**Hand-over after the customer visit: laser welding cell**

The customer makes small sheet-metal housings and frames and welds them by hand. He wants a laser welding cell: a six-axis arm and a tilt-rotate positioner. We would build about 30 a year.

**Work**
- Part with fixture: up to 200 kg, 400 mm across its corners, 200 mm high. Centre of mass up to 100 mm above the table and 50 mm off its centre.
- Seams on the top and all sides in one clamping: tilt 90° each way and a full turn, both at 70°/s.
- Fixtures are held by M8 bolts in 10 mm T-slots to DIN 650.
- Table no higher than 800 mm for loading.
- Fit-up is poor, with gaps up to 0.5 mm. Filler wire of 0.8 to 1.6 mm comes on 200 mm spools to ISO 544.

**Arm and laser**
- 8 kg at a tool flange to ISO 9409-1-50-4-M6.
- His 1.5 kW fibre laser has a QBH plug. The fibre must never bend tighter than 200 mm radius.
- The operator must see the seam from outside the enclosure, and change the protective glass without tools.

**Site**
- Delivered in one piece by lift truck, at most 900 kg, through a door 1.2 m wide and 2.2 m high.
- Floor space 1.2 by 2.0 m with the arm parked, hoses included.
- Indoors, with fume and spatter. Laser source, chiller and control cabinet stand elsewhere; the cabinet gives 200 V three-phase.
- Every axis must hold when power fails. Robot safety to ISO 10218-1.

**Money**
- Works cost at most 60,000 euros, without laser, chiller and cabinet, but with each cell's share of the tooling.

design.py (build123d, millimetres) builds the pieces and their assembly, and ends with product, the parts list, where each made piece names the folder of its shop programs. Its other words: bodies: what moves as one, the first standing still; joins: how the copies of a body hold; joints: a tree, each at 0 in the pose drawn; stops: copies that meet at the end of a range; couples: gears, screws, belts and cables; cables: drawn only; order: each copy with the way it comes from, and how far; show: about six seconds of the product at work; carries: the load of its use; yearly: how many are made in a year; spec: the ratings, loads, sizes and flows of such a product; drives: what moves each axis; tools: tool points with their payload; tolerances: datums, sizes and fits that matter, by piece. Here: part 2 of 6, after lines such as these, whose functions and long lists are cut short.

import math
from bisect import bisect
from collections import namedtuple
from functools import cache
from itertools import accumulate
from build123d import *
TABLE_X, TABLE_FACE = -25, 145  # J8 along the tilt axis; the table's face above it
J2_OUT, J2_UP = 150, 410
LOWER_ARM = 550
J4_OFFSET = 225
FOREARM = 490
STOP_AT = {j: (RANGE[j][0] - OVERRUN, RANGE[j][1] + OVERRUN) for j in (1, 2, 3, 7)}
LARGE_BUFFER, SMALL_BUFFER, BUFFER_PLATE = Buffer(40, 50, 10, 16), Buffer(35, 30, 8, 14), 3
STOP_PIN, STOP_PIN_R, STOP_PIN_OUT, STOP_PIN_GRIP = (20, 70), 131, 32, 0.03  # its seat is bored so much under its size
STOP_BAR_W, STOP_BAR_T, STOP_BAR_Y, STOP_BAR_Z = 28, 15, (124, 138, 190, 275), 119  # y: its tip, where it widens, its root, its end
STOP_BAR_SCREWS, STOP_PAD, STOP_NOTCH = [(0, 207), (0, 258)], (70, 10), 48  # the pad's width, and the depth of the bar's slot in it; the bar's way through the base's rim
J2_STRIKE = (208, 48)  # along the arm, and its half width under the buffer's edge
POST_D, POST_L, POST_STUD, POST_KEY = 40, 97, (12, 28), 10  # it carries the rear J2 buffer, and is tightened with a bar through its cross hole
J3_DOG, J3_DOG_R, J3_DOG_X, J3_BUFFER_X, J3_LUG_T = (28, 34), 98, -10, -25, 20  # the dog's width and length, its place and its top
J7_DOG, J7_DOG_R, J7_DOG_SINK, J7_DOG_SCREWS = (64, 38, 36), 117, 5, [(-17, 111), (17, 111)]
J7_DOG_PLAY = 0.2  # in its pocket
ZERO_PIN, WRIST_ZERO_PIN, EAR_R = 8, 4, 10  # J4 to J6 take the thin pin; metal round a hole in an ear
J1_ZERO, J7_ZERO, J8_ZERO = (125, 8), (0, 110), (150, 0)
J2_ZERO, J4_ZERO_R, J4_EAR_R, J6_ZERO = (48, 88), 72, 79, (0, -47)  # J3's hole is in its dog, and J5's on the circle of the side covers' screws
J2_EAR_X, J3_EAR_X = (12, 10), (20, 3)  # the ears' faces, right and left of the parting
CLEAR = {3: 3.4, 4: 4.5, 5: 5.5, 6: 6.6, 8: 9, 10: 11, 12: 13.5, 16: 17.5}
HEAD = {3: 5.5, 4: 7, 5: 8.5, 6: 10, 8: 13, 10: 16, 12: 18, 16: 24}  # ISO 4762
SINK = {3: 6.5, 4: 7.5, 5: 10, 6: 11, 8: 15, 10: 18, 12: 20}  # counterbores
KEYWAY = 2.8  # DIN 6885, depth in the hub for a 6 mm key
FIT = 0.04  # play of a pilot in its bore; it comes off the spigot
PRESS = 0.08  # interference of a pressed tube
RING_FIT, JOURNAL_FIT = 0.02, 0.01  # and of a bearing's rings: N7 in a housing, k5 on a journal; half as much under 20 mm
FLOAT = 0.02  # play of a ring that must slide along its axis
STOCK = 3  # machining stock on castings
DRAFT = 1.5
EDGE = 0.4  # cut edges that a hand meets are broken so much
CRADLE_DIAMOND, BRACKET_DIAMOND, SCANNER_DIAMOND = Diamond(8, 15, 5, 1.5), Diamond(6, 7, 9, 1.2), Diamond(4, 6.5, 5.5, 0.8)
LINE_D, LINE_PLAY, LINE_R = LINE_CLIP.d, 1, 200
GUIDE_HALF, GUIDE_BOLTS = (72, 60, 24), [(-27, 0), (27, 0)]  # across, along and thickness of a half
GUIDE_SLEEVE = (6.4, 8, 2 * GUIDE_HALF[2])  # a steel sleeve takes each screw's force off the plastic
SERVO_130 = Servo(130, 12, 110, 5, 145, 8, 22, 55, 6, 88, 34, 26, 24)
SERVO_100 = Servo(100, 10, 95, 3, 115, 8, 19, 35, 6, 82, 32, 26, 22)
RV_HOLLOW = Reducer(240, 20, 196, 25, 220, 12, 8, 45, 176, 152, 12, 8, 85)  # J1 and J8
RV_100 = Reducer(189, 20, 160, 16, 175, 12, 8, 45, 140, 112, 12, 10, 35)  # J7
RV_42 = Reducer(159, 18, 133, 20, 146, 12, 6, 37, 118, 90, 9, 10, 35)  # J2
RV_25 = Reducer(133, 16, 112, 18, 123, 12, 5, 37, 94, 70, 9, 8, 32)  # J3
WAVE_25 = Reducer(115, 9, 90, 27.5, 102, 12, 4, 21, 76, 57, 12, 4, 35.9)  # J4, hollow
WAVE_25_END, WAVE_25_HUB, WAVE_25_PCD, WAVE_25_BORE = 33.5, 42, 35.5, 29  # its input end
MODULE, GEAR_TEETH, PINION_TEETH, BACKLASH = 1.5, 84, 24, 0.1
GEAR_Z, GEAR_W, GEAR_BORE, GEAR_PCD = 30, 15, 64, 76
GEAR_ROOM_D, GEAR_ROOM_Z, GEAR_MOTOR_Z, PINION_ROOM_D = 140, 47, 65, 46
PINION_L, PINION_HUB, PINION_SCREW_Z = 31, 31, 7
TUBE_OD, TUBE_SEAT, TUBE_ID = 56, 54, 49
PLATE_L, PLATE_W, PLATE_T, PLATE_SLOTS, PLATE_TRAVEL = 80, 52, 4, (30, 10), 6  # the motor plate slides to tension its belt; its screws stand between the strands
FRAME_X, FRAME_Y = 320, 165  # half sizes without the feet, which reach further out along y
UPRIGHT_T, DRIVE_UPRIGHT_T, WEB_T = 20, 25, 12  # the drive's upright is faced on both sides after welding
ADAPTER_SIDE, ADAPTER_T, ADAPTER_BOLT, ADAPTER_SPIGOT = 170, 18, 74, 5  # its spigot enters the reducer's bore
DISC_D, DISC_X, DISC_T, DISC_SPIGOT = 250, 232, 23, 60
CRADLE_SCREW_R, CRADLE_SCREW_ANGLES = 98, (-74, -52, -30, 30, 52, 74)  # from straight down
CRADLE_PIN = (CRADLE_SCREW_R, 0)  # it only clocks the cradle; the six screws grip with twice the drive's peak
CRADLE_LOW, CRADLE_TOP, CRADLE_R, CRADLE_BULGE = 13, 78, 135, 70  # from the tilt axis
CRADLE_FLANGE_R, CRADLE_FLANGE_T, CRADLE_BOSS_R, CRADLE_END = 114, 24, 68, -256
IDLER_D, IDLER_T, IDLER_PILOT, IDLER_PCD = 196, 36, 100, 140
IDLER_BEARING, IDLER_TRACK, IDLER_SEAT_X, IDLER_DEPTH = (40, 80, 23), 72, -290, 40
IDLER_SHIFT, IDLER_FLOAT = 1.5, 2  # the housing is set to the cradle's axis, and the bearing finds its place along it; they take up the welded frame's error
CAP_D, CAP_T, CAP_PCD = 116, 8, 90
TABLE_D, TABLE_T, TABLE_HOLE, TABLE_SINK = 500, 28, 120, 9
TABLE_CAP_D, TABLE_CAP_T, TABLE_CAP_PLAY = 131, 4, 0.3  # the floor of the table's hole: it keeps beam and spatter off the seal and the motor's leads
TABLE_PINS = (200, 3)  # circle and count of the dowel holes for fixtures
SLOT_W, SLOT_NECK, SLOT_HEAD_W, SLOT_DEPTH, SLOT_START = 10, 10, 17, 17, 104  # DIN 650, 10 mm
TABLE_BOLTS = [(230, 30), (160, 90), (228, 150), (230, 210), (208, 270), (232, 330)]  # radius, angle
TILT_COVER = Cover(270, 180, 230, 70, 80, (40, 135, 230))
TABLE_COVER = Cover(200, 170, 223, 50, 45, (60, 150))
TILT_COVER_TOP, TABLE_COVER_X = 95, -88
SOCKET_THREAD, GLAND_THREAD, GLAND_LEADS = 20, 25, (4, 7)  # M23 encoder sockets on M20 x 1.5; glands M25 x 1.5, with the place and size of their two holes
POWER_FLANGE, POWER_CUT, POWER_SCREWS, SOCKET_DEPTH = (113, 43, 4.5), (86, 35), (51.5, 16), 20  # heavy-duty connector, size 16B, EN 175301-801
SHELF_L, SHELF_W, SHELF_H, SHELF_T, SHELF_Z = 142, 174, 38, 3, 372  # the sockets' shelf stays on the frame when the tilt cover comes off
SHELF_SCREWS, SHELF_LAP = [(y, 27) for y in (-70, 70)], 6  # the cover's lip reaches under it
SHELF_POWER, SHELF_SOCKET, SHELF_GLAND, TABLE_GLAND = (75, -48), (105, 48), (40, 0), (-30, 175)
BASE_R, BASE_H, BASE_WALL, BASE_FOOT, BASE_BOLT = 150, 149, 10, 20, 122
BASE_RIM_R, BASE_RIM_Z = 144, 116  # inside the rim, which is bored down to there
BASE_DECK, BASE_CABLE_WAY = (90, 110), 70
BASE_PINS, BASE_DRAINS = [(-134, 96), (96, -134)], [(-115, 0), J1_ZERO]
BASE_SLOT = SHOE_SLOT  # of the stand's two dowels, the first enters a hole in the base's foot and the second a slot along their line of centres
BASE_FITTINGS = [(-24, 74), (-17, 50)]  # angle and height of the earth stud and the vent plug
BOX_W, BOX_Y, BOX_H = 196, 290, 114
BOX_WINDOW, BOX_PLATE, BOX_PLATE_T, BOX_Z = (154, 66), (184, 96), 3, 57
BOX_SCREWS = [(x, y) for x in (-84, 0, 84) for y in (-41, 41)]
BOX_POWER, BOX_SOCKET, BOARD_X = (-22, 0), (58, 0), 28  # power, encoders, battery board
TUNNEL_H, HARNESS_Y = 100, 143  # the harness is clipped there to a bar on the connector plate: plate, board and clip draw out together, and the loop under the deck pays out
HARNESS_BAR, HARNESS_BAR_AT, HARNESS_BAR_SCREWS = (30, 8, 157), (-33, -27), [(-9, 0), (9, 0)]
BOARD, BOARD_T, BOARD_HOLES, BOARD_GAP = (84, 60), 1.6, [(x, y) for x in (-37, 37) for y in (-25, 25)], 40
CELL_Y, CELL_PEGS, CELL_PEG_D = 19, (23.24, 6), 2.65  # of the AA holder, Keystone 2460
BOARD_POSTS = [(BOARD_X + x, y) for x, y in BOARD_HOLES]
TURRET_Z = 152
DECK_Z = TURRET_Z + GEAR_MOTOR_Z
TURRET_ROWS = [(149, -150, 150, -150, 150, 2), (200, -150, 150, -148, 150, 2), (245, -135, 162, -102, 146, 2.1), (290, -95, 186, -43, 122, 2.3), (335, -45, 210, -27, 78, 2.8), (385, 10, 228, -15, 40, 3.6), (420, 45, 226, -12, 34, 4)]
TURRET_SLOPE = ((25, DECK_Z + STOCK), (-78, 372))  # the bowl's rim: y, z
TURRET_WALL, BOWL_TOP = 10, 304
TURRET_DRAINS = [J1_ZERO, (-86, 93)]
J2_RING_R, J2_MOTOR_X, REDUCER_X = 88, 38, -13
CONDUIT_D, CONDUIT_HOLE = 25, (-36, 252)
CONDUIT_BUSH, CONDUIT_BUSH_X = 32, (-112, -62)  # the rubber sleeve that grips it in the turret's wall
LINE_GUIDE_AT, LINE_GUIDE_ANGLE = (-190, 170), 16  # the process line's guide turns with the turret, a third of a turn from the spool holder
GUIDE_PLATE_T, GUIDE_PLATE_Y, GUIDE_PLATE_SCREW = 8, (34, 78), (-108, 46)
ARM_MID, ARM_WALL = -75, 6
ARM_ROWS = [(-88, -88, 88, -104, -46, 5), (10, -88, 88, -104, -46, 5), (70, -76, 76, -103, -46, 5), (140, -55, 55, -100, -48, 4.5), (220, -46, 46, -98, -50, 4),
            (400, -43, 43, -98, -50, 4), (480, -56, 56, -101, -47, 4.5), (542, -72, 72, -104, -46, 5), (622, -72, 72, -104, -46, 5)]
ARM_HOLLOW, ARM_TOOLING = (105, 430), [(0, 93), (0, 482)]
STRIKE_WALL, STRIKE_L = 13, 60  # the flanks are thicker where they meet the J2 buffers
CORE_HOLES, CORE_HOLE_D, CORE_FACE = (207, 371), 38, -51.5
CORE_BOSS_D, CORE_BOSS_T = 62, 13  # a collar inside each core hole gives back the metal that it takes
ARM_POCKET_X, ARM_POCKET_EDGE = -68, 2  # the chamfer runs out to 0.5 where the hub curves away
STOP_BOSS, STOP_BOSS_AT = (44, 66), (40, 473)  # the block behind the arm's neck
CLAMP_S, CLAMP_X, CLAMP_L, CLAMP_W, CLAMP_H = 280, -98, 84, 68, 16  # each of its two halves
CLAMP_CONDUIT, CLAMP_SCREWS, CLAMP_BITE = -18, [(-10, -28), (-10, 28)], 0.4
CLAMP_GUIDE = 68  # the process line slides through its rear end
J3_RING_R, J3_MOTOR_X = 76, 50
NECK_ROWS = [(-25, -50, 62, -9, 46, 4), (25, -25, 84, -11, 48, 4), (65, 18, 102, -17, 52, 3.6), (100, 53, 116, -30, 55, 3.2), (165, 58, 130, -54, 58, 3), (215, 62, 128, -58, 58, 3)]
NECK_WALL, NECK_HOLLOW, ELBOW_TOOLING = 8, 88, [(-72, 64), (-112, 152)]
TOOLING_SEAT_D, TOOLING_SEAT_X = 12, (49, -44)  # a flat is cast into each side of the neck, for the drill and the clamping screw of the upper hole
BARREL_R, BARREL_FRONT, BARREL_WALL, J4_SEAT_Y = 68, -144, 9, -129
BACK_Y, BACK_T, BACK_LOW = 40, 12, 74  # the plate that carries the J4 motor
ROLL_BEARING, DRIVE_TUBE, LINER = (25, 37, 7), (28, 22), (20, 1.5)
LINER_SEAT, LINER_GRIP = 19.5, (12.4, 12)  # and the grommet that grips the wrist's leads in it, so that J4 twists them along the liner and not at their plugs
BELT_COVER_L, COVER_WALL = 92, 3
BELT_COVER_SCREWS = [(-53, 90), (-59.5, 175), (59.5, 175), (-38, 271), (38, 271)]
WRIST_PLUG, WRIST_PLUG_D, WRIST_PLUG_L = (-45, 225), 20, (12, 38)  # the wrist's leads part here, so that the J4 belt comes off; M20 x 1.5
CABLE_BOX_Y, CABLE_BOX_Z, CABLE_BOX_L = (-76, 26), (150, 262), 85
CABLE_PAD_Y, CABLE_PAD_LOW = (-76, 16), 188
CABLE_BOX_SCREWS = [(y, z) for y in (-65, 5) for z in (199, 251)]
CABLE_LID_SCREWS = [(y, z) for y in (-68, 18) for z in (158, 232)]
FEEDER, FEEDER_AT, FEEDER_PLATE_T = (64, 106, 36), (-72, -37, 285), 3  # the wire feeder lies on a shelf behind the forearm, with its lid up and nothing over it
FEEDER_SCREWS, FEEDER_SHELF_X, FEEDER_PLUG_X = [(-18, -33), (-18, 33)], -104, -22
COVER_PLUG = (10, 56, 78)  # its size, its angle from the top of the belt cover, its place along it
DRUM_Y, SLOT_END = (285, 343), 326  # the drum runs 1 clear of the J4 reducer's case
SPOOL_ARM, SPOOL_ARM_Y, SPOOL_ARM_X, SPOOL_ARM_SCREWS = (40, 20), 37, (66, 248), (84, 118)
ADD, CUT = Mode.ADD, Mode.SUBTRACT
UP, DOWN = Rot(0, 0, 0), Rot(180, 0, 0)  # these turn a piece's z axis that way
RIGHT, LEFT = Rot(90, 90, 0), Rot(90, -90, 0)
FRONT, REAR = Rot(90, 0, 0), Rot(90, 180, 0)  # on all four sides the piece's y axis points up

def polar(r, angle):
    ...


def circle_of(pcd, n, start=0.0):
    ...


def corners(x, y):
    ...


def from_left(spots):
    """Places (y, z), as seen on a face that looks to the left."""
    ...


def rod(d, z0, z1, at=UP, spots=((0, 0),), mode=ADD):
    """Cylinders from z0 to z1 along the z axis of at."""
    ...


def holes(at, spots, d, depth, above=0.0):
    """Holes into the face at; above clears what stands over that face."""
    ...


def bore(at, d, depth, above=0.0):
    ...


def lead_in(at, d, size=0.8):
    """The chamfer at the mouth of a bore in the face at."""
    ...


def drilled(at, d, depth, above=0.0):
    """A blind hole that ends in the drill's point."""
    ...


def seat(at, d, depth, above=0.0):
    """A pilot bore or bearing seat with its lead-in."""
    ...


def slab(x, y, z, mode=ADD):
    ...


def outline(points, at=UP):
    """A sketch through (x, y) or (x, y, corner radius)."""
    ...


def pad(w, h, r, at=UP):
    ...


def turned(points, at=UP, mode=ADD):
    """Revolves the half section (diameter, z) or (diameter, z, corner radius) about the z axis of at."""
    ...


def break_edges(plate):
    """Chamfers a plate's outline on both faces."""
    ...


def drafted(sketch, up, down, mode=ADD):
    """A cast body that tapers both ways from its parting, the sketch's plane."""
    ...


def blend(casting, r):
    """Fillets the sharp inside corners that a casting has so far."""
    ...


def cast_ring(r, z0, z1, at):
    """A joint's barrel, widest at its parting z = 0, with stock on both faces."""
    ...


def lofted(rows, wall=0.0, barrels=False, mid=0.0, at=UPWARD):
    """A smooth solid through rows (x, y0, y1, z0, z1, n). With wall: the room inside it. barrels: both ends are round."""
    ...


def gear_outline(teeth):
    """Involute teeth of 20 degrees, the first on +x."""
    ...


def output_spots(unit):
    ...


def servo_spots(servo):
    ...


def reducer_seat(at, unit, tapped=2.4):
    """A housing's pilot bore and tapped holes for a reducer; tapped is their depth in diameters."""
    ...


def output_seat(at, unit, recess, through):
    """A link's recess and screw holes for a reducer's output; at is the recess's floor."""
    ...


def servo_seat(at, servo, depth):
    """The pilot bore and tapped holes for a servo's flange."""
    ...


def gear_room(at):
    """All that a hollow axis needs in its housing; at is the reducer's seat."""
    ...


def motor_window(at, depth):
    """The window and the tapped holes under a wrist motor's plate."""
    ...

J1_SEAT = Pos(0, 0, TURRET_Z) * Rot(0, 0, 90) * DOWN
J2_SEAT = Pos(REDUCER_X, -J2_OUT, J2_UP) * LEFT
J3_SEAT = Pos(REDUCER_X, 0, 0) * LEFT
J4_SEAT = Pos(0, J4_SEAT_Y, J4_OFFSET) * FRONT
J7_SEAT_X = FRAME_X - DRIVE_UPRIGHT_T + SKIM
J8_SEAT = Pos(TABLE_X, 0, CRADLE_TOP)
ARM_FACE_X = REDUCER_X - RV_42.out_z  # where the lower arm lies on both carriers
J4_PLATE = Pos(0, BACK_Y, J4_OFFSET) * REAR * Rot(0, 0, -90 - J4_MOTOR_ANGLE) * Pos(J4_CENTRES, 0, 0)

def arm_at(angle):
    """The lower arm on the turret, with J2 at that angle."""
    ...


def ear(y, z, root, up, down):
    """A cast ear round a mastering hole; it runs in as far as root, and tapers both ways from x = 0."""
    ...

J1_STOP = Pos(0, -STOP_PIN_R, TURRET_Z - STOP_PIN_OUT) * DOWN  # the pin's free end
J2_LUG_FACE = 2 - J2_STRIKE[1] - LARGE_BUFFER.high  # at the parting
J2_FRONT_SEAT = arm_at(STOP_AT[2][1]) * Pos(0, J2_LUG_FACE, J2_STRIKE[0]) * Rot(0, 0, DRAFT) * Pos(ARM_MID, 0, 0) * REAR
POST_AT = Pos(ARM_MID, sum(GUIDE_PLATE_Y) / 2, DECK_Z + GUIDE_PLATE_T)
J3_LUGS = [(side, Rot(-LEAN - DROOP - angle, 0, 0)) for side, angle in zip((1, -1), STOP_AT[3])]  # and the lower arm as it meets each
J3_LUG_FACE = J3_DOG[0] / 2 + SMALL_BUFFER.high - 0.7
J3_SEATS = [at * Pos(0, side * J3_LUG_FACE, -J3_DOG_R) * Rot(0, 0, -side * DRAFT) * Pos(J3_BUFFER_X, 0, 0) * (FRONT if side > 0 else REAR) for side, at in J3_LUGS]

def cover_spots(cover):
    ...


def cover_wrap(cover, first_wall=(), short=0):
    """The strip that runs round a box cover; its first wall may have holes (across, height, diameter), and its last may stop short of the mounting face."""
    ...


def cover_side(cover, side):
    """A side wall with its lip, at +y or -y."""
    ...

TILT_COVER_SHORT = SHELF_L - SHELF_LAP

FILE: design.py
TABLE_COVER_HOLES = [(*TABLE_GLAND, GLAND_THREAD + 0.4)]


@cache
def make_tilt_cover_wrap():
    return cover_wrap(TILT_COVER, short=TILT_COVER_SHORT)


@cache
def make_tilt_cover_front():
    return cover_side(TILT_COVER, -1)


@cache
def make_tilt_cover_rear():
    return cover_side(TILT_COVER, 1)


@cache
def make_table_cover_wrap():
    return cover_wrap(TABLE_COVER, first_wall=TABLE_COVER_HOLES)


@cache
def make_table_cover_front():
    return cover_side(TABLE_COVER, 1)


@cache
def make_table_cover_rear():
    return cover_side(TABLE_COVER, -1)


def power_cut_out(at):
    return pad(*POWER_CUT, 2, at)


def power_spots(x, y):
    return [(x + dx, y + dy) for dx, dy in corners(*POWER_SCREWS)]


SHELF_HOLES = [(*SHELF_SOCKET, SOCKET_THREAD + 0.4), (*SHELF_GLAND, GLAND_THREAD + 0.4)]


@cache
def make_socket_shelf():
    """Its leg lies on x = 0; the sockets hang under z = 0."""
    t, top = SHELF_T, Pos(0, 0, SHELF_T)
    with BuildPart() as shelf:
        extrude(outline([(0, SHELF_H), (0, 0, 2 * t), (SHELF_L, 0), (SHELF_L, t), (t, t, t), (t, SHELF_H)], FRONT), SHELF_W / 2, both=True)
        holes(Pos(t, 0, 0) * RIGHT, SHELF_SCREWS, CLEAR[6], t)
        extrude(power_cut_out(Pos(*SHELF_POWER)), t, mode=CUT)
        holes(top, power_spots(*SHELF_POWER), 4, t)
        for x, y, d in SHELF_HOLES:
            holes(top, [(x, y)], d, t)
    return shelf.part


# ================================================================ tilt axis, cradle and table
ADAPTER_NIPPLE, ADAPTER_OUTLET = Pos(0, -ADAPTER_SIDE / 2, 7) * FRONT, Pos(0, ADAPTER_SIDE / 2, 7) * REAR


def adapter_outline():
    return pad(ADAPTER_SIDE, ADAPTER_SIDE, 6)


@cache
def make_motor_adapter():
    face, spigot = Pos(0, 0, ADAPTER_T), RV_100.body - 2 * FIT  # f7 in H7
    with BuildPart() as plate:
        extrude(adapter_outline(), ADAPTER_T)
        turned([(0, 0), (spigot, 0), (spigot, 0.8 - ADAPTER_SPIGOT), (spigot - 1.6, -ADAPTER_SPIGOT), (0, -ADAPTER_SPIGOT)])
        seat(face, SERVO_130.pilot, ADAPTER_T + ADAPTER_SPIGOT)
        holes(face, servo_spots(SERVO_130), 8, 17)
        holes(face, corners(ADAPTER_BOLT, ADAPTER_BOLT), CLEAR[8], ADAPTER_T)
        for port in (ADAPTER_NIPPLE, ADAPTER_OUTLET):
            grease_way(port, 40)
    return plate.part


def grease_way(at, depth):
    """An M6 port for a nipple or an outlet screw, and the drilling that leads on into the gear room."""
    bore(at, 6, 9, 4)
    bore(at, 5, depth)


def cradle_spots():
    return [polar(CRADLE_SCREW_R, a - 90) for a in CRADLE_SCREW_ANGLES]


DISC_RECESS = DISC_X + DISC_T - (J7_SEAT_X - RV_100.out_z)


def tilt_dog_pocket():
    """Its round corners lie beyond the dog."""
    return pad(J7_DOG[0] + J7_DOG_PLAY, J7_DOG[1] + 16, 6.5, Pos(0, J7_DOG_R, DISC_T))


@cache
def make_drive_disc():
    with BuildPart() as disc:
        turned([(30, -5), (DISC_SPIGOT - 1.6, -5), (DISC_SPIGOT - FIT, -4.2), (DISC_SPIGOT - FIT, 0), (DISC_D - 2, 0), (DISC_D, 1), (DISC_D, DISC_T - 1), (DISC_D - 2, DISC_T),
                (RV_100.out_d + 1.6, DISC_T), (RV_100.out_d, DISC_T - 0.8), (RV_100.out_d, DISC_T - DISC_RECESS), (30, DISC_T - DISC_RECESS)])
        inner = Rot(0, 180, 0)
        holes(inner, output_spots(RV_100), CLEAR[10], DISC_T)
        holes(inner, output_spots(RV_100), SINK[10], 10.5)
        holes(inner, cradle_spots(), 12, DISC_T)
        holes(Pos(0, 0, DISC_T), [CRADLE_PIN, J7_ZERO], 8, DISC_T)
        extrude(tilt_dog_pocket(), -J7_DOG_SINK, mode=CUT)
        holes(inner, J7_DOG_SCREWS, 12, DISC_T)
    return disc.part


CRADLE_FLANGE_X = DISC_X - CRADLE_FLANGE_T
CRADLE_GREASE_WAY = CRADLE_R - GEAR_ROOM_D / 2 + 2
CRADLE_NIPPLE, CRADLE_OUTLET = (Pos(TABLE_X, side * CRADLE_R, CRADLE_TOP - 38) * turn for side, turn in ((1, REAR), (-1, FRONT)))


def cradle_flange():
    back, r = CRADLE_FLANGE_X - 2 * STOCK, CRADLE_FLANGE_R
    with BuildPart() as flange:
        rod(2 * r, back, DISC_X + STOCK, RIGHT)
        drafted(outline([(back, -r - 5), (back + 50, -r - 5), (back + 50, r + 5), (back, r + 5)], FRONT), r + 1, r + 1, Mode.INTERSECT)
    return flange.part


@cache
def cradle_casting():
    """Parted at y = 0."""
    low, top, end, face = CRADLE_LOW - STOCK, CRADLE_TOP + STOCK, CRADLE_END - STOCK, DISC_X + STOCK
    with BuildPart() as casting:
        with BuildSketch(Plane.XY.offset(low)):  # the shelf for the motor and its cover
            SlotCenterPoint((TABLE_X + CRADLE_BULGE / 2, 0), (TABLE_X, 0), 2 * CRADLE_R - 2)
        extrude(amount=40)
        drafted(outline([(-200, low - 10), (200, low - 10), (200, low + 28), (-200, low + 28)], FRONT), 140, 140, Mode.INTERSECT)
        rod(2 * CRADLE_R, low, top, Pos(TABLE_X, 0))
        drafted(outline([(70, low + 9), (face - 12, low + 9), (face - 12, low + 55, 6), (70, low + 55, 6)], FRONT), 78, 78)  # beam to the drive
        drafted(outline([(184, low + 14), (184, low), (face - 14, -78), (face - 14, low + 14)], FRONT), 14, 14)  # its web
        add(cradle_flange())
        drafted(outline([(-120, low + 6), (-120, top - 14), (-185, top - 18), (-215, 40), (-215, -40), (-192, -40), (-164, low + 6)], FRONT), 24, 24)  # beam to the idler
        turned([(0, end), (2 * CRADLE_BOSS_R, end), (2 * CRADLE_BOSS_R, -208, 12), (0, -205)], RIGHT)
    return casting.part


CRADLE_DRIVE, CRADLE_IDLER = Pos(DISC_X, 0, 0) * RIGHT, Pos(CRADLE_END, 0, 0) * LEFT
CRADLE_ZERO = Pos(TABLE_X + J8_ZERO[0], J8_ZERO[1], CRADLE_LOW + 52)  # on the beam to the drive
LAND_R, LAND_Y, LAND_Z = 10, 30, -12  # the lands for the cradle screws' heads: cutter radius, where they begin


def cradle_shelf():
    """The face that carries the table's motor and its cover."""
    return pad(2 * CRADLE_R + CRADLE_BULGE + 4, 2 * CRADLE_R + 6, 30, Pos(TABLE_X + CRADLE_BULGE / 2, 0, CRADLE_LOW) * DOWN)


@cache
def make_cradle():
    with BuildPart() as cradle:
        add(cradle_casting())
        slab((-165, 185), (-140, 140), (CRADLE_TOP, CRADLE_TOP + 10), CUT)
        extrude(cradle_shelf(), 100, mode=CUT)
        gear_room(J8_SEAT)
        holes(Pos(TABLE_COVER_X, 0, CRADLE_LOW) * DOWN, cover_spots(TABLE_COVER), 5, 13)
        bore(CRADLE_DRIVE, 2 * CRADLE_FLANGE_R + 10, 0, 10)
        seat(CRADLE_DRIVE, DISC_SPIGOT, 6)
        holes(CRADLE_DRIVE, cradle_spots(), CLEAR[12], CRADLE_FLANGE_T + 8)
        holes(CRADLE_DRIVE, [CRADLE_PIN], CRADLE_DIAMOND.d, CRADLE_FLANGE_T + 8)
        for s in (1, -1):
            with BuildSketch(Plane.XY.offset(LAND_Z)):
                SlotCenterPoint((CRADLE_FLANGE_X - LAND_R, s * 130), (CRADLE_FLANGE_X - LAND_R, s * LAND_Y), 2 * LAND_R)
            extrude(amount=-110, mode=CUT)
        bore(CRADLE_IDLER, 2 * CRADLE_BOSS_R + 10, 0, 10)
        seat(CRADLE_IDLER, IDLER_BEARING[0], IDLER_DEPTH)
        bore(CRADLE_IDLER, 12, IDLER_DEPTH + 26)
        drilled(CRADLE_ZERO, ZERO_PIN, 12, 2)
        for port in (CRADLE_NIPPLE, CRADLE_OUTLET):
            grease_way(port, CRADLE_GREASE_WAY)
    return cradle.part


IDLER_SEAT = IDLER_SEAT_X + FRAME_X - UPRIGHT_T  # the bearing's outer face, from the upright's inner one


@cache
def make_idler_housing():
    od, width = IDLER_BEARING[1] + FLOAT, IDLER_BEARING[2] + IDLER_FLOAT
    with BuildPart() as housing:
        turned([(od + 1.6, -UPRIGHT_T), (IDLER_PILOT - 1.6, -UPRIGHT_T), (IDLER_PILOT, 0.8 - UPRIGHT_T), (IDLER_PILOT, 0), (IDLER_D - 2, 0), (IDLER_D, 1), (IDLER_D, IDLER_T, 8),
                (od - 8, IDLER_T), (od - 8, IDLER_SEAT + width), (od, IDLER_SEAT + width), (od, 0.8 - UPRIGHT_T)])
        holes(DOWN, circle_of(IDLER_PCD, 6), 10, 22)
        holes(Pos(0, 0, -UPRIGHT_T) * DOWN, circle_of(CAP_PCD, 4, 45), 5, 13)
    return housing.part


IDLER_SHAFT_L = CRADLE_END + IDLER_DEPTH - IDLER_SEAT_X


@cache
def make_idler_shaft():
    d, _, width = IDLER_BEARING
    with BuildPart() as shaft:
        turned([(CLEAR[12], -6), (47, -6), (48, -5.5), (48, 0), (d + JOURNAL_FIT, 0), (d + JOURNAL_FIT, width), (d - FIT, width + 1), (d - FIT, IDLER_SHAFT_L - 1), (d - 2, IDLER_SHAFT_L), (CLEAR[12], IDLER_SHAFT_L)])
    return shaft.part


@cache
def make_idler_cap():
    od = IDLER_BEARING[1]
    with BuildPart() as cap:
        turned([(0, CAP_T), (CAP_D - 4, CAP_T), (CAP_D, CAP_T - 2), (CAP_D, 0), (od - 0.1, 0), (od - 0.1, -3.2), (od - 1.7, -4), (0, -4)])
        holes(Pos(0, 0, CAP_T), circle_of(CAP_PCD, 4, 45), CLEAR[5], CAP_T)
    return cap.part


TABLE_RECESS = CRADLE_TOP + RV_HOLLOW.out_z - TABLE_FACE + TABLE_T


@cache
def make_table():
    with BuildPart() as table:
        turned([(TABLE_HOLE, 0), (TABLE_D, 0), (TABLE_D, -TABLE_T), (TABLE_HOLE, -TABLE_T)])
        lead_in(UP, TABLE_HOLE, EDGE)
        output_seat(Pos(0, 0, TABLE_RECESS - TABLE_T) * DOWN, RV_HOLLOW, TABLE_RECESS, TABLE_T)
        holes(UP, output_spots(RV_HOLLOW), SINK[8], TABLE_SINK)
        bore(Pos(0, 0, TABLE_RECESS - TABLE_T) * DOWN, TABLE_CAP_D + 2 * TABLE_CAP_PLAY, TABLE_CAP_T + TABLE_CAP_PLAY)
        holes(UP, circle_of(*TABLE_PINS) + [J8_ZERO], 8, TABLE_T)
        for _, angle in TABLE_BOLTS:
            for width, top, low in ((SLOT_W, 0, SLOT_NECK), (SLOT_HEAD_W, SLOT_NECK, SLOT_DEPTH)):
                with BuildSketch(Plane(Pos(0, 0, -top) * Rot(0, 0, angle))):
                    SlotCenterPoint(((SLOT_START + TABLE_D) / 2, 0), (SLOT_START, 0), width)
                extrude(amount=top - low, mode=CUT)
        break_edges(table)
    return table.part


@cache
def make_table_cap():
    with BuildPart() as cap:
        rod(TABLE_CAP_D, 0, TABLE_CAP_T)
    return cap.part


@cache
def make_centre_gear():
    face = Pos(0, 0, GEAR_W)
    with BuildPart() as gear:
        extrude(gear_outline(GEAR_TEETH), GEAR_W, dir=(0, 0, 1))
        seat(face, GEAR_BORE, GEAR_W)
        holes(DOWN, circle_of(GEAR_PCD, 6), CLEAR[5], GEAR_W)
        holes(DOWN, circle_of(GEAR_PCD, 6), SINK[5], 5.5)
    return gear.part


PINION_SCREW = Pos(0, PINION_HUB / 2, PINION_SCREW_Z) * REAR


@cache
def make_pinion():
    d, key = SERVO_100.shaft, SERVO_100.key
    with BuildPart() as pinion:
        extrude(Pos(0, 0, PINION_L - GEAR_W) * gear_outline(PINION_TEETH), GEAR_W, dir=(0, 0, 1))
        rod(PINION_HUB, 0, PINION_L - GEAR_W)
        seat(DOWN, d, PINION_L)
        slab((0, d / 2 + KEYWAY), (-key / 2, key / 2), (0, PINION_L), CUT)
        bore(PINION_SCREW, 5, PINION_HUB / 2)
    return pinion.part


TUBE_L = GEAR_MOTOR_Z + RV_HOLLOW.out_z - 1


@cache
def make_centre_tube():
    step = GEAR_MOTOR_Z - GEAR_ROOM_Z
    with BuildPart() as tube:
        turned([(TUBE_ID + 1, 0), (TUBE_SEAT - 0.8, 0), (TUBE_SEAT + PRESS, 1.5), (TUBE_SEAT + PRESS, step), (TUBE_OD, step), (TUBE_OD, TUBE_L - 1.5), (TUBE_OD - 1, TUBE_L),
                (TUBE_ID + 1, TUBE_L), (TUBE_ID, TUBE_L - 0.5), (TUBE_ID, 0.5)])
    return tube.part


# ================================================================ arm
BOX_FACE = Pos(0, BOX_Y, BOX_Z) * REAR
BASE_OUTPUT_Z = TURRET_Z - RV_HOLLOW.out_z
STOP_PAD_Z = STOP_BAR_Z + STOP_PAD[1]


def base_wall(angle, z):
    return Rot(0, 0, angle) * Pos(BASE_R + 3 - (z + STOCK) * math.tan(math.radians(DRAFT)), 0, z) * RIGHT


def stop_pad(at):
    root, end = STOP_BAR_Y[2:]
    return pad(STOP_PAD[0], end - root + 2, 8, at * Pos(0, (root + end) / 2))


def stop_slot():
    root, end = STOP_BAR_Y[2:]
    return pad(STOP_BAR_W + 0.4, end - root + 24, 8.5, Pos(0, (root + end) / 2, STOP_BAR_Z))


def stop_notch():
    return pad(STOP_NOTCH, 46, 8.5, Pos(0, BASE_R - 3, BASE_RIM_Z))


@cache
def base_outside():
    """Parted at its foot."""
    low, lean = Pos(0, 0, -STOCK), math.tan(math.radians(DRAFT))
    outer, top = 2 * BASE_R + 6, BASE_H + STOCK
    with BuildPart() as outside:
        turned([(0, -STOCK), (outer, -STOCK), (outer - 2 * lean * top, BASE_H, 3), (0, BASE_H)])
        extrude(pad(2 * BASE_R, 2 * BASE_R, 26, low), BASE_FOOT + STOCK + 2, taper=DRAFT)
        box = extrude(pad(BOX_W + 6, BOX_Y + 4.5, 12, low * Pos(0, (BOX_Y + 4.5) / 2)), BOX_H + STOCK, taper=DRAFT, mode=Mode.PRIVATE)
        add(box.fillet(8, box.faces().sort_by(Axis.Z)[-1].edges()))
        blend(outside, 6)
        extrude(stop_pad(Pos(0, 0, BOX_H - 1)), STOP_PAD_Z - BOX_H + 1, taper=4)
        turned([(0, BASE_DECK[1]), (2 * (BASE_RIM_R - STOCK) - 2, BASE_DECK[1], 4), (2 * (BASE_RIM_R - STOCK), BASE_H + 1), (0, BASE_H + 1)], mode=CUT)
    return outside.part


@cache
def base_room():
    """Under the deck, and on to the connector plate."""
    inner = 2 * (BASE_R - BASE_WALL)
    with BuildPart() as room:
        turned([(0, -STOCK), (inner + 4, -STOCK), (inner - 2, BASE_DECK[0] - STOCK, 8), (0, BASE_DECK[0] - STOCK)])
        tunnel = extrude(pad(BOX_W - 30, BOX_Y - 112, 10, Pos(0, (BOX_Y + 112) / 2 - 10, -STOCK)), TUNNEL_H + STOCK, taper=DRAFT, mode=Mode.PRIVATE)
        add(tunnel.fillet(5, tunnel.faces().sort_by(Axis.Z)[-1].edges()))
    return room.part


def base_slot():
    (x0, y0), (x1, y1) = BASE_PINS
    with BuildSketch() as slot:
        SlotOverall(*BASE_SLOT[:2], rotation=math.degrees(math.atan2(y1 - y0, x1 - x0)))
    return Pos(x1, y1) * slot.face()

@cache
def make_base():
    with BuildPart() as base:
        add(base_outside())
        add(base_room(), mode=CUT)
        slab((-200, 200), (-200, 400), (-10, 0), CUT)
        output_seat(Pos(0, 0, BASE_OUTPUT_Z), RV_HOLLOW, BASE_DECK[1] - BASE_OUTPUT_Z, 25)
        rod(RV_HOLLOW.out_d, BASE_DECK[0] - 10, BASE_DECK[0], mode=CUT)
        bore(Pos(0, 0, BASE_DECK[1]), BASE_CABLE_WAY, 30)
        holes(Pos(0, 0, BASE_DECK[1]), BASE_DRAINS, 8, 28)
        holes(Pos(0, 0, BASE_FOOT), BASE_PINS[:1], 8, BASE_FOOT, 4)
        holes(Pos(0, 0, BASE_FOOT), BASE_PINS[1:], CLEAR[6], BASE_FOOT, 4)
        extrude(base_slot(), BASE_SLOT[2], mode=CUT)
        holes(Pos(0, 0, BASE_FOOT), corners(BASE_BOLT, BASE_BOLT), CLEAR[16], BASE_FOOT)
        holes(Pos(0, 0, BASE_FOOT), corners(BASE_BOLT, BASE_BOLT), 33, 0, 4)
        slab((-120, 120), (BOX_Y, BOX_Y + 10), (-10, BOX_H + 10), CUT)
        extrude(pad(*BOX_WINDOW, 10, BOX_FACE), -20, mode=CUT)
        holes(BOX_FACE, BOX_SCREWS, 4, 11)
        bore(Pos(0, 0, BASE_RIM_Z), 2 * BASE_RIM_R, 0, BASE_H)
        extrude([stop_notch(), stop_slot()], BASE_H, mode=CUT)
        holes(Pos(0, 0, STOP_BAR_Z), STOP_BAR_SCREWS, 10, STOP_BAR_Z - TUNNEL_H)
        for angle, z in BASE_FITTINGS:
            bore(base_wall(angle, z), 8, BASE_WALL + 3, 2)
    return base.part


@cache
def make_connector_plate():
    face = Pos(0, 0, BOX_PLATE_T)
    with BuildPart() as plate:
        extrude(pad(*BOX_PLATE, 6), BOX_PLATE_T)
        holes(face, BOX_SCREWS, CLEAR[4], BOX_PLATE_T)
        extrude(power_cut_out(Pos(*BOX_POWER)), BOX_PLATE_T, mode=CUT)
        holes(face, power_spots(*BOX_POWER), 4, BOX_PLATE_T)
        holes(face, [BOX_SOCKET], SOCKET_THREAD + 0.4, BOX_PLATE_T)
        holes(face, BOARD_POSTS, CLEAR[3], BOX_PLATE_T)
        holes(face * Pos(*HARNESS_BAR_AT), HARNESS_BAR_SCREWS, CLEAR[4], BOX_PLATE_T)
    return plate.part


HARNESS_TAP = Pos(0, HARNESS_BAR[1] / 2, HARNESS_Y - BOX_Y) * REAR


@cache
def make_harness_bar():
    """Its end lies on z = 0."""
    w, t, length = HARNESS_BAR
    with BuildPart() as bar:
        slab((-w / 2, w / 2), (-t / 2, t / 2), (-length, 0))
        holes(UP, HARNESS_BAR_SCREWS, 4, 12)
        bore(HARNESS_TAP, 6, t)
    return bar.part


@cache
def make_battery_board():
    with BuildPart() as board:
        extrude(pad(*BOARD, 2), BOARD_T)
        holes(Pos(0, 0, BOARD_T), BOARD_HOLES, 3.2, BOARD_T)
        holes(Pos(0, CELL_Y, BOARD_T), [(s * CELL_PEGS[0], -s * CELL_PEGS[1]) for s in (1, -1)], CELL_PEG_D, BOARD_T)
    return board.part


J2_MOTOR = Pos(J2_MOTOR_X, -J2_OUT, J2_UP) * RIGHT
J2_NIPPLE = Pos(12, -J2_OUT, J2_UP) * Rot(-55, 0, 0) * Pos(0, 0, J2_RING_R - 1)
J2_OUTLET = Pos(12, J2_RING_R + 4 - J2_OUT, J2_UP - 25) * REAR
J1_NIPPLE, J1_OUTLET = Pos(-58, 28, DECK_Z), Pos(58, 25, DECK_Z)
TURRET_PORTS = [(J2_NIPPLE, 35), (J2_OUTLET, 47), (J1_NIPPLE, 21), (J1_OUTLET, 21)]
CONDUIT_AT = Pos(CONDUIT_BUSH_X[0], *CONDUIT_HOLE) * LEFT


@cache
def turret_outside():
    """Parted at x = 0."""
    with BuildPart() as outside:
        add(lofted(TURRET_ROWS))
        cast_ring(J2_RING_R, REDUCER_X, J2_MOTOR_X, Pos(0, -J2_OUT, J2_UP) * RIGHT)
        blend(outside, 5)
        with Locations((0, -J2_OUT, J2_UP)):
            add(ear(*J2_ZERO, J2_RING_R - 12, *J2_EAR_X))
        face, s, r = J2_LUG_FACE, J2_STRIKE[0], LARGE_BUFFER.d / 2 + 10
        drafted(outline([(face, s - r - 6, 5), (face, s + r - 2, 5), (face - 20, s + r - 10), (face - 80, s - r + 17), (face - 50, s - r - 6)], arm_at(STOP_AT[2][1]) * RIGHT), 1, r - 5 - ARM_MID)  # the front J2 buffer's lug
    return outside.part


@cache
def turret_bowl():
    """The room behind the turret's front wall, open to the rear."""
    (y0, z0), (y1, z1) = TURRET_SLOPE
    with BuildPart() as bowl:
        add(lofted(TURRET_ROWS[1:5], TURRET_WALL))
        slab((-200, 200), (-300, 200), (z0, BOWL_TOP), Mode.INTERSECT)
        extrude(outline([(y0, z0, 25), (190, z0), (190, J2_UP + 30), (-J2_OUT + J2_RING_R + 4, J2_UP + 30), (-J2_OUT + J2_RING_R + 4, z1 - 28)], RIGHT), 175, both=True)
    return bowl.part


def turret_deck():
    """The face that carries the J1 motor, the spool holder and the guide plate."""
    left, front, out, (y0, y1) = -76, TURRET_SLOPE[0][0] - 8, BASE_R + 12, GUIDE_PLATE_Y
    return outline([(left, front, 11), (out, front, 11), (out, out, 11), (left, out, 11), (left, y1 + 3), (-out, y1 + 3, 11), (-out, y0 - 3, 11), (left, y0 - 3)], Pos(0, 0, DECK_Z))


@cache
def make_turret():
    with BuildPart() as turret:
        add(turret_outside())
        add(turret_bowl(), mode=CUT)
        slab((-200, 200), (-200, 200), (TURRET_Z - 10, TURRET_Z), CUT)
        extrude(turret_deck(), 30, mode=CUT)
        gear_room(J1_SEAT)
        holes(Pos(0, 0, DECK_Z), [(x, SPOOL_ARM_Y) for x in SPOOL_ARM_SCREWS], 8, 20)
        bore(J2_SEAT, 2 * J2_RING_R + 2, 0, 40)
        reducer_seat(J2_SEAT, RV_42, 3.5)
        bore(J2_MOTOR, 2 * J2_RING_R + 2, 0, 60)
        servo_seat(J2_MOTOR, SERVO_130, J2_MOTOR_X - REDUCER_X)
        bore(CONDUIT_AT, CONDUIT_BUSH, 80)
        holes(Pos(0, 0, TURRET_Z) * DOWN, [(x, -y) for x, y in TURRET_DRAINS], 8, GEAR_MOTOR_Z + STOCK + 1)
        bore(J1_STOP, STOP_PIN[0] - STOP_PIN_GRIP, STOP_PIN[1])
        bore(J2_FRONT_SEAT, LARGE_BUFFER.stud, LARGE_BUFFER.stud_l + 6)
        bore(POST_AT, POST_STUD[0], POST_STUD[1] + 6)
        holes(Pos(0, 0, DECK_Z), [GUIDE_PLATE_SCREW], 8, 21)
        holes(Pos(J2_EAR_X[0], -J2_OUT, J2_UP) * RIGHT, [J2_ZERO], ZERO_PIN, sum(J2_EAR_X))
        for port, depth in TURRET_PORTS:
            grease_way(port, depth)
    return turret.part


LINE_GUIDE = Pos(*LINE_GUIDE_AT, DECK_Z + GUIDE_PLATE_T) * Rot(0, 0, LINE_GUIDE_ANGLE)
GUIDE_TAPS = [tuple((LINE_GUIDE * Pos(*spot)).position)[:2] for spot in GUIDE_BOLTS]


@cache
def make_guide_plate():
    """It lies on the turret's deck under the stop post, and reaches out to the process line's guide."""
    (y0, y1), top = GUIDE_PLATE_Y, Pos(0, 0, GUIDE_PLATE_T)
    a, b, c, e = (tuple((LINE_GUIDE * Pos(*spot)).position)[:2] for spot in corners(GUIDE_HALF[0] / 2, GUIDE_HALF[1] / 2))
    with BuildPart() as plate:
        extrude(outline([(ARM_MID + 21, y0, 20), (ARM_MID + 21, y1, 20), (-138, y1, 15), (*e, 5), (*a, 5), (*b, 5), (*c, 5), (-180, y0, 40)]), GUIDE_PLATE_T)
        holes(top, [tuple(POST_AT.position)[:2]], CLEAR[POST_STUD[0]], GUIDE_PLATE_T)
        holes(top, [GUIDE_PLATE_SCREW], CLEAR[8], GUIDE_PLATE_T)
        holes(top, GUIDE_TAPS, 6, GUIDE_PLATE_T)
    return plate.part


def flared_bore(at, length):
    """The process line's way along the z axis of at; its wall is an arc of the least radius that the fibre bears."""
    r, half = (LINE_D + LINE_PLAY) / 2, length / 2
    mouth = r + LINE_R - math.sqrt(LINE_R ** 2 - half ** 2)
    with BuildSketch() as way:
        with BuildLine():
            ThreePointArc((mouth, -half), (r, 0), (mouth, half))
            Polyline((mouth, half), (0, half), (0, -half), (mouth, -half))
        make_face()
    return Solid.revolve(at * FRONT * way.face(), 360, Axis(at.position, Plane(at).z_dir))


@cache
def make_line_guide():
    """One of two halves, so that the process line is laid in with its plugs on."""
    across, along, high = GUIDE_HALF
    with BuildPart() as guide:
        extrude(pad(across, along, 5), high)
        add(flared_bore(Pos(0, 0, high) * FRONT, along), mode=CUT)
        holes(Pos(0, 0, high), GUIDE_BOLTS, GUIDE_SLEEVE[1] + 0.3, high)
    return guide.part


CLAMP_AT = Pos(CLAMP_X, 0, CLAMP_S) * LEFT
J3_DOG_AT = Pos(J3_DOG_X, 0, LOWER_ARM - J3_DOG_R) * RIGHT


def clamp_land():
    return pad(CLAMP_W + 20, CLAMP_L + 14, 11, CLAMP_AT)


@cache
def lower_arm_outside():
    """Parted along its widest line."""
    with BuildPart() as outside:
        add(lofted(ARM_ROWS, barrels=True, mid=ARM_MID))
        drafted(pad(*STOP_BOSS, 5, Pos(ARM_MID, *STOP_BOSS_AT) * RIGHT), ARM_FACE_X + 2.5 - ARM_MID, 8)
        extrude(pad(CLAMP_W + 4, CLAMP_L + 4, 8, CLAMP_AT * Pos(0, 0, -12)), 12 + STOCK, taper=4)
        extrude(pad(J3_DOG[0] + 1.2, J3_DOG[1], 4, J3_DOG_AT * Pos(0, 0, ARM_FACE_X + 1 - J3_DOG_X)), J3_DOG_X - ARM_FACE_X - 1, taper=DRAFT)
    return outside.part


@cache
def lower_arm_room():
    with BuildPart() as room:
        add(lofted(ARM_ROWS[2:8], ARM_WALL, mid=ARM_MID))
        slab((-200, 0), (-100, 100), ARM_HOLLOW, Mode.INTERSECT)
        (s, half), inside = J2_STRIKE, J2_STRIKE[1] - STRIKE_WALL
        for side in (1, -1):
            extrude(outline([(side * y, s + z) for y, z in ((half, -STRIKE_L), (inside, -STRIKE_L / 2), (inside, STRIKE_L / 2), (half, STRIKE_L))], RIGHT), -120, mode=CUT)
        for s in CORE_HOLES:
            turned([(0, 0), (CORE_BOSS_D + 10, 0), (CORE_BOSS_D, -CORE_BOSS_T, 3), (0, -CORE_BOSS_T)], Pos(CORE_FACE, 0, s) * RIGHT, CUT)
    return room.part


def hub_pocket(unit):
    return unit.out_pcd + HEAD[unit.out_screw] + 6


@cache
def make_lower_arm():
    with BuildPart() as arm:
        add(lower_arm_outside())
        add(lower_arm_room(), mode=CUT)
        for s, unit in ((0, RV_42), (LOWER_ARM, RV_25)):
            face = Pos(ARM_FACE_X, 0, s) * RIGHT
            bore(face * Pos(0, 0, 3), unit.out_d + 12, 0, 6)
            output_seat(face, unit, 3, ARM_FACE_X - ARM_POCKET_X)
            bore(Pos(ARM_POCKET_X, 0, s) * LEFT, hub_pocket(unit), 0, 40)
            lead_in(Pos(ARM_ROWS[0][3], 0, s) * LEFT, hub_pocket(unit), ARM_POCKET_EDGE)
        for s in CORE_HOLES:
            at = Pos(CORE_FACE, 0, s) * RIGHT
            bore(at, CORE_HOLE_D + 8, 0, 5)
            bore(at, CORE_HOLE_D, CORE_BOSS_T + 1)
        extrude(clamp_land(), 6, mode=CUT)
        holes(CLAMP_AT, CLAMP_SCREWS, 5, 16)
        holes(Pos(ARM_FACE_X + 6, 0, 0) * RIGHT, ARM_TOOLING, 6, 64)
        holes(Pos(ARM_FACE_X + 6, 0, 0) * RIGHT, [J2_ZERO], ZERO_PIN, 64)
        drilled(J3_DOG_AT, ZERO_PIN, 16)
    return arm.part


@cache
def make_conduit_clamp():
    """One of two halves, which squeeze the conduit between them and guide the process line."""
    top, ring = Pos(0, 0, CLAMP_H), GUIDE_HALF[2]
    with BuildPart() as clamp:
        extrude(pad(CLAMP_W, CLAMP_L, 5), CLAMP_H)
        slab((-CLAMP_GUIDE, 0), (-GUIDE_HALF[1] / 2, GUIDE_HALF[1] / 2), (0, CLAMP_H))
        rod(2 * ring, -GUIDE_HALF[1] / 2, GUIDE_HALF[1] / 2, top * FRONT, [(-CLAMP_GUIDE, 0)])
        split(bisect_by=Plane(top), keep=Keep.BOTTOM)
        rod(CONDUIT_D - CLAMP_BITE, -CLAMP_L, CLAMP_L, top * FRONT, [(-CLAMP_CONDUIT, 0)], CUT)
        add(flared_bore(top * Pos(-CLAMP_GUIDE, 0) * FRONT, GUIDE_HALF[1]), mode=CUT)
        holes(top, CLAMP_SCREWS, CLEAR[5], CLAMP_H)
    return clamp.part


J3_MOTOR = Pos(J3_MOTOR_X, 0, 0) * RIGHT
J3_NIPPLE, J3_OUTLET = (Pos(32, 0, 0) * Rot(angle, 0, 0) * Pos(0, 0, J3_RING_R - 1.5) for angle in (180, -80))
BACK_FACE = Pos(0, BACK_Y, 0) * REAR
WRIST_PLUG_AT = BACK_FACE * Pos(-WRIST_PLUG[0], WRIST_PLUG[1])
CABLE_PAD = Pos(-BARREL_R, 0, 0) * LEFT
WRIST_LEADS, WRIST_LEADS_D = (-sum(CABLE_PAD_Y) / 2, J4_OFFSET), 26  # their way through the pad
BARREL_AXIS = Pos(0, 0, J4_OFFSET) * REAR
BARREL_FACE, J4_LAND_D = J4_SEAT * Pos(0, 0, J4_SEAT_Y - BARREL_FRONT), 2 * (J4_EAR_R + 2)


def back_outline(inset=0.0, at=UP):
    """The elbow's back plate and the belt cover, seen from behind."""
    r, top = BARREL_R - inset, J4_OFFSET + BARREL_R - inset
    return outline([(r, BACK_LOW + inset, 30 - inset), (r, top, r - 0.5), (-r, top, r - 0.5), (-r, BACK_LOW + inset, 12 - inset)], at)


def cable_pad(wider, out=0.0):
    y, z = CABLE_PAD_Y, (CABLE_PAD_LOW, CABLE_BOX_Z[1])
    return pad(y[1] - y[0] + 2 * wider, z[1] - z[0] + 2 * wider, 9 + wider / 2, CABLE_PAD * Pos(-sum(y) / 2, sum(z) / 2, out))


def back_plate():
    front, top = BACK_Y - BACK_T - 2, J4_OFFSET + 2 * BARREL_R
    with BuildPart() as plate:
        extrude(back_outline(-0.5, BACK_FACE * Pos(0, 0, STOCK)), -BACK_T - 2 * STOCK)
        drafted(outline([(front, BACK_LOW), (2 * BACK_Y, BACK_LOW), (2 * BACK_Y, top), (front, top)], RIGHT), 75, 75, Mode.INTERSECT)
    return plate.part


@cache
def elbow_outside():
    """Parted at x = 0."""
    with BuildPart() as outside:
        add(lofted(NECK_ROWS))
        rod(2 * BARREL_R, BARREL_FRONT - STOCK, BACK_Y - 6, BARREL_AXIS)
        add(back_plate())
        blend(outside, 5)
        extrude(cable_pad(2, -22), 22 + STOCK, taper=3)
        blend(outside, 5)
        cast_ring(J3_RING_R, REDUCER_X, J3_MOTOR_X, RIGHT)
        add(ear(0, -J3_DOG_R, J3_RING_R - 12, *J3_EAR_X))
        drafted(outline([(BARREL_FRONT - STOCK, J4_OFFSET + 60), (BARREL_FRONT - STOCK, J4_OFFSET + J4_EAR_R, 2), (J4_SEAT_Y, J4_OFFSET + J4_EAR_R, 4), (J4_SEAT_Y, J4_OFFSET + 60)], RIGHT), EAR_R, EAR_R)
        near, out = J3_LUG_FACE, -J3_DOG_R - SMALL_BUFFER.d / 2 - 2
        far = near + J3_LUG_T
        for side, at in J3_LUGS:  # a finger for each buffer, and the web that braces it
            drafted(outline([(side * near, out, 4), (side * far, out, 4), (side * far, -20), (side * near, -20)], at * RIGHT), J3_EAR_X[0], SMALL_BUFFER.d / 2 - J3_BUFFER_X)
            drafted(outline([(side * (near + 6), out + 2), (side * (near + 6), -40), (0, 6 - J3_RING_R)], at * RIGHT), J3_EAR_X[0] - 1, J3_EAR_X[1])
        for x, turn in zip(TOOLING_SEAT_X, (RIGHT, LEFT)):
            turned([(0, 0), (TOOLING_SEAT_D, 0), (TOOLING_SEAT_D + 6, 12), (0, 12)], Pos(x, *ELBOW_TOOLING[1]) * turn, CUT)
    return outside.part


@cache
def elbow_room():
    inside = 2 * (BARREL_R - BARREL_WALL)
    with BuildPart() as room:
        add(lofted(NECK_ROWS[2:], NECK_WALL))
        slab((-80, 80), (J4_SEAT_Y + WAVE_25.depth + 2, 0), (NECK_HOLLOW, J4_OFFSET - 30), Mode.INTERSECT)
        turned([(0, J4_SEAT_Y + WAVE_25.depth - 1), (inside, J4_SEAT_Y + WAVE_25.depth - 1, 8), (inside - 8, BACK_Y - 18, 8), (0, BACK_Y - 18)], BARREL_AXIS)
    return room.part


@cache
def make_elbow():
    with BuildPart() as elbow:
        add(elbow_outside())
        add(elbow_room(), mode=CUT)
        bore(J3_SEAT, 2 * J3_RING_R + 2, 0, 32)
        reducer_seat(J3_SEAT, RV_25, 3.4)
        bore(J3_MOTOR, 2 * J3_RING_R + 2, 0, 20)
        servo_seat(J3_MOTOR, SERVO_100, J3_MOTOR_X - REDUCER_X)
        bore(BARREL_FACE, J4_LAND_D, 0, 8)
        holes(BARREL_FACE, [(0, J4_ZERO_R)], WRIST_ZERO_PIN, J4_SEAT_Y - BARREL_FRONT)
        bore(J4_SEAT, WAVE_25.od + 3, 0, 20)
        reducer_seat(J4_SEAT, WAVE_25)
        extrude(back_outline(-4, BACK_FACE), 10, mode=CUT)
        seat(BACK_FACE * Pos(0, J4_OFFSET), ROLL_BEARING[1] + FLOAT, ROLL_BEARING[2] + 1)  # this bearing floats; the reducer locates the drive tube
        bore(BACK_FACE * Pos(0, J4_OFFSET), ROLL_BEARING[1] - 4, 20)
        bore(WRIST_PLUG_AT, WRIST_PLUG_D, 17)
        bore(WRIST_PLUG_AT, WRIST_PLUG_D - 1.5, 26)
        holes(BACK_FACE, [(-x, z) for x, z in BELT_COVER_SCREWS], 4, BACK_T + STOCK)
        motor_window(J4_PLATE, BACK_T + STOCK)
        holes(Pos(BARREL_R, 0, 0) * RIGHT, ELBOW_TOOLING, 8, 2 * BARREL_R)
        extrude(cable_pad(10), 8, mode=CUT)
        holes(CABLE_PAD, [WRIST_LEADS], WRIST_LEADS_D, 20)
        holes(Pos(J3_EAR_X[0], 0, 0) * RIGHT, [(0, -J3_DOG_R)], ZERO_PIN, sum(J3_EAR_X))
        for at in J3_SEATS:
            bore(at, SMALL_BUFFER.stud, J3_LUG_T, 1)
        holes(CABLE_PAD, from_left(CABLE_BOX_SCREWS), 4, 11)
        for port in (J3_NIPPLE, J3_OUTLET):
            grease_way(port, 30)
    return elbow.part


BELT_COVER_VENT = Pos(BARREL_R, 50, 128) * RIGHT
COVER_PLUG_AT = Pos(0, COVER_PLUG[2], J4_OFFSET) * Rot(0, COVER_PLUG[1], 0) * Pos(0, 0, BARREL_R)
COVER_FLOOR = 6  # under the heads of the printed covers' screws


@cache
def make_belt_cover():
    """Its rim lies on y = 0."""
    spots = [(-x, z) for x, z in BELT_COVER_SCREWS]
    with BuildPart() as cover:
        extrude(back_outline(0, REAR), BELT_COVER_L)
        fillet(cover.faces().sort_by(Axis.Y)[-1].edges(), 4)
        room = extrude(back_outline(COVER_WALL, REAR), BELT_COVER_L - COVER_WALL, mode=Mode.PRIVATE)
        add(room, mode=CUT)
        rod(14, 0, BELT_COVER_L - 2, REAR, spots)
        holes(REAR * Pos(0, 0, COVER_FLOOR), spots, CLEAR[4], COVER_FLOOR)
        holes(REAR * Pos(0, 0, COVER_FLOOR), spots, 8.5, 0, BELT_COVER_L)
        for x in (-8, 0, 8):
            extrude(pad(6, 44, 2, BELT_COVER_VENT * Pos(x, 0)), -COVER_WALL, mode=CUT)
        bore(COVER_PLUG_AT, COVER_PLUG[0], COVER_WALL + 1, 1)
    return cover.part


CONDUIT_X, CONDUIT_Y, LINE_Y, SLEEVE_Y = -125, -50, -8, -2  # where the lines pass the cable box
SLEEVE_D, LEAD_EXIT, GROMMET_HOLE, NECK_L = 22, (-16, 172), 24, 18
FIBRE, DRIVER_LINE, FEEDER_LEAD = (8, -24), (8, -38), (4, -50)  # diameter, and place beside the sleeve
CABLE_BOX_SPLIT = -CONDUIT_X - BARREL_R - FEEDER_PLATE_T


@cache
def cable_box_shell():
    """Box and lid part along the middle of every neck, so that fibre and hoses are laid in with their plugs on. The back is z = 0; x points forward and y up."""
    (y0, y1), (z0, z1) = CABLE_BOX_Y, CABLE_BOX_Z
    middle = Pos(-(y0 + y1) / 2, (z0 + z1) / 2)
    necks = [(d, Pos(-y, z0, CABLE_BOX_SPLIT) * FRONT) for d, y in ((CONDUIT_D, CONDUIT_Y), (LINE_D, LINE_Y))]
    necks += [(d, Pos(-y, z1, CABLE_BOX_SPLIT) * REAR) for d, y in ((SLEEVE_D, SLEEVE_Y), FIBRE, DRIVER_LINE, FEEDER_LEAD)]
    with BuildPart() as shell:
        extrude(pad(y1 - y0, z1 - z0, 10, middle), CABLE_BOX_L)
        fillet(shell.faces().sort_by(Axis.Z)[-1].edges(), 8)
        extrude(pad(y1 - y0 - 2 * COVER_WALL, z1 - z0 - 2 * COVER_WALL, 7, middle * Pos(0, 0, COVER_WALL)), CABLE_BOX_L - COVER_WALL - 5, mode=CUT)
        rod(12, CABLE_BOX_SPLIT - 20, CABLE_BOX_L - 4, UP, from_left(CABLE_LID_SCREWS))
        for d, neck in necks:
            rod(d + 7, -2, NECK_L, neck)
        for d, neck in necks:
            rod(d - CLAMP_BITE, -COVER_WALL - 1, NECK_L, neck, mode=CUT)  # the lid's screws squeeze the soft jacket
    return shell.part


@cache
def make_cable_box():
    back = Pos(0, 0, COVER_WALL)
    with BuildPart() as box:
        add(cable_box_shell())
        split(bisect_by=Plane.XY.offset(CABLE_BOX_SPLIT), keep=Keep.BOTTOM)
        rod(17, 0, COVER_FLOOR, UP, from_left(CABLE_BOX_SCREWS))
        holes(Pos(0, 0, COVER_FLOOR), from_left(CABLE_BOX_SCREWS), CLEAR[4], COVER_FLOOR)
        holes(back, from_left([LEAD_EXIT]), GROMMET_HOLE, COVER_WALL)
        holes(back, [WRIST_LEADS], WRIST_LEADS_D, COVER_WALL)
        holes(Pos(0, 0, CABLE_BOX_SPLIT), from_left(CABLE_LID_SCREWS), 2.3, 14)
    return box.part


@cache
def make_cable_box_lid():
    floor = Pos(0, 0, CABLE_BOX_SPLIT + COVER_FLOOR)
    with BuildPart() as lid:
        add(cable_box_shell())
        split(bisect_by=Plane.XY.offset(CABLE_BOX_SPLIT), keep=Keep.TOP)
        holes(floor, from_left(CABLE_LID_SCREWS), CLEAR[3], COVER_FLOOR)
        holes(floor, from_left(CABLE_LID_SCREWS), 7, 0, CABLE_BOX_L)
    return lid.part


FEEDER_SEAT = Pos(*FEEDER_AT)


@cache
def make_feeder_plate():
    """In the elbow's coordinates. Its leg lies between the pad and the cable box."""
    t, x, z = FEEDER_PLATE_T, -BARREL_R, FEEDER_AT[2]
    with BuildPart() as plate:
        extrude(outline([(x, CABLE_PAD_LOW), (x, z, 2 * t), (FEEDER_SHELF_X, z), (FEEDER_SHELF_X, z - t), (x - t, z - t, t), (x - t, CABLE_PAD_LOW)], Pos(0, FEEDER_AT[1], 0) * FRONT), FEEDER[1] / 2, both=True)
        holes(CABLE_PAD, from_left(CABLE_BOX_SCREWS), CLEAR[4], 0, t)
        holes(CABLE_PAD, [WRIST_LEADS], WRIST_LEADS_D, 0, t)
        holes(FEEDER_SEAT, FEEDER_SCREWS, CLEAR[5], t)
    return plate.part


DRIVE_TUBE_Y = J4_SEAT_Y + WAVE_25_END
ROLL_PULLEY_Y = BACK_Y + PLATE_T + 1


@cache
def make_drive_tube():
    od, bore_d = DRIVE_TUBE
    d, shoulder, end = ROLL_BEARING[0], BACK_Y - ROLL_BEARING[2] - DRIVE_TUBE_Y, ROLL_PULLEY_Y + 21 - DRIVE_TUBE_Y
    with BuildPart() as tube:
        turned([(WAVE_25_HUB + 1, -2), (47, -2), (48, -1.5), (48, 5), (od, 5), (od, shoulder), (d + JOURNAL_FIT, shoulder), (d + JOURNAL_FIT, shoulder + ROLL_BEARING[2]), (d - FIT, shoulder + ROLL_BEARING[2] + 1),
                (d - FIT, end - 0.5), (d - 1, end), (bore_d, end), (bore_d, 0), (WAVE_25_HUB, 0), (WAVE_25_HUB, -1.5)])
        holes(Pos(0, 0, 5), circle_of(WAVE_25_PCD, 6), CLEAR[3], 5)
    return tube.part


LINER_L = FOREARM - SLOT_END + ROLL_PULLEY_Y + 26


@cache
def make_cable_liner():
    with BuildPart() as tube:
        rod(LINER_SEAT - FIT, 0, J4_OUTPUT_Y - SLOT_END)  # its turned end keeps it clear of the drive tube, which spins round it
        rod(LINER[0], J4_OUTPUT_Y - SLOT_END, LINER_L)
        rod(LINER[0] - 2 * LINER[1], 0, LINER_L, mode=CUT)
    return tube.part
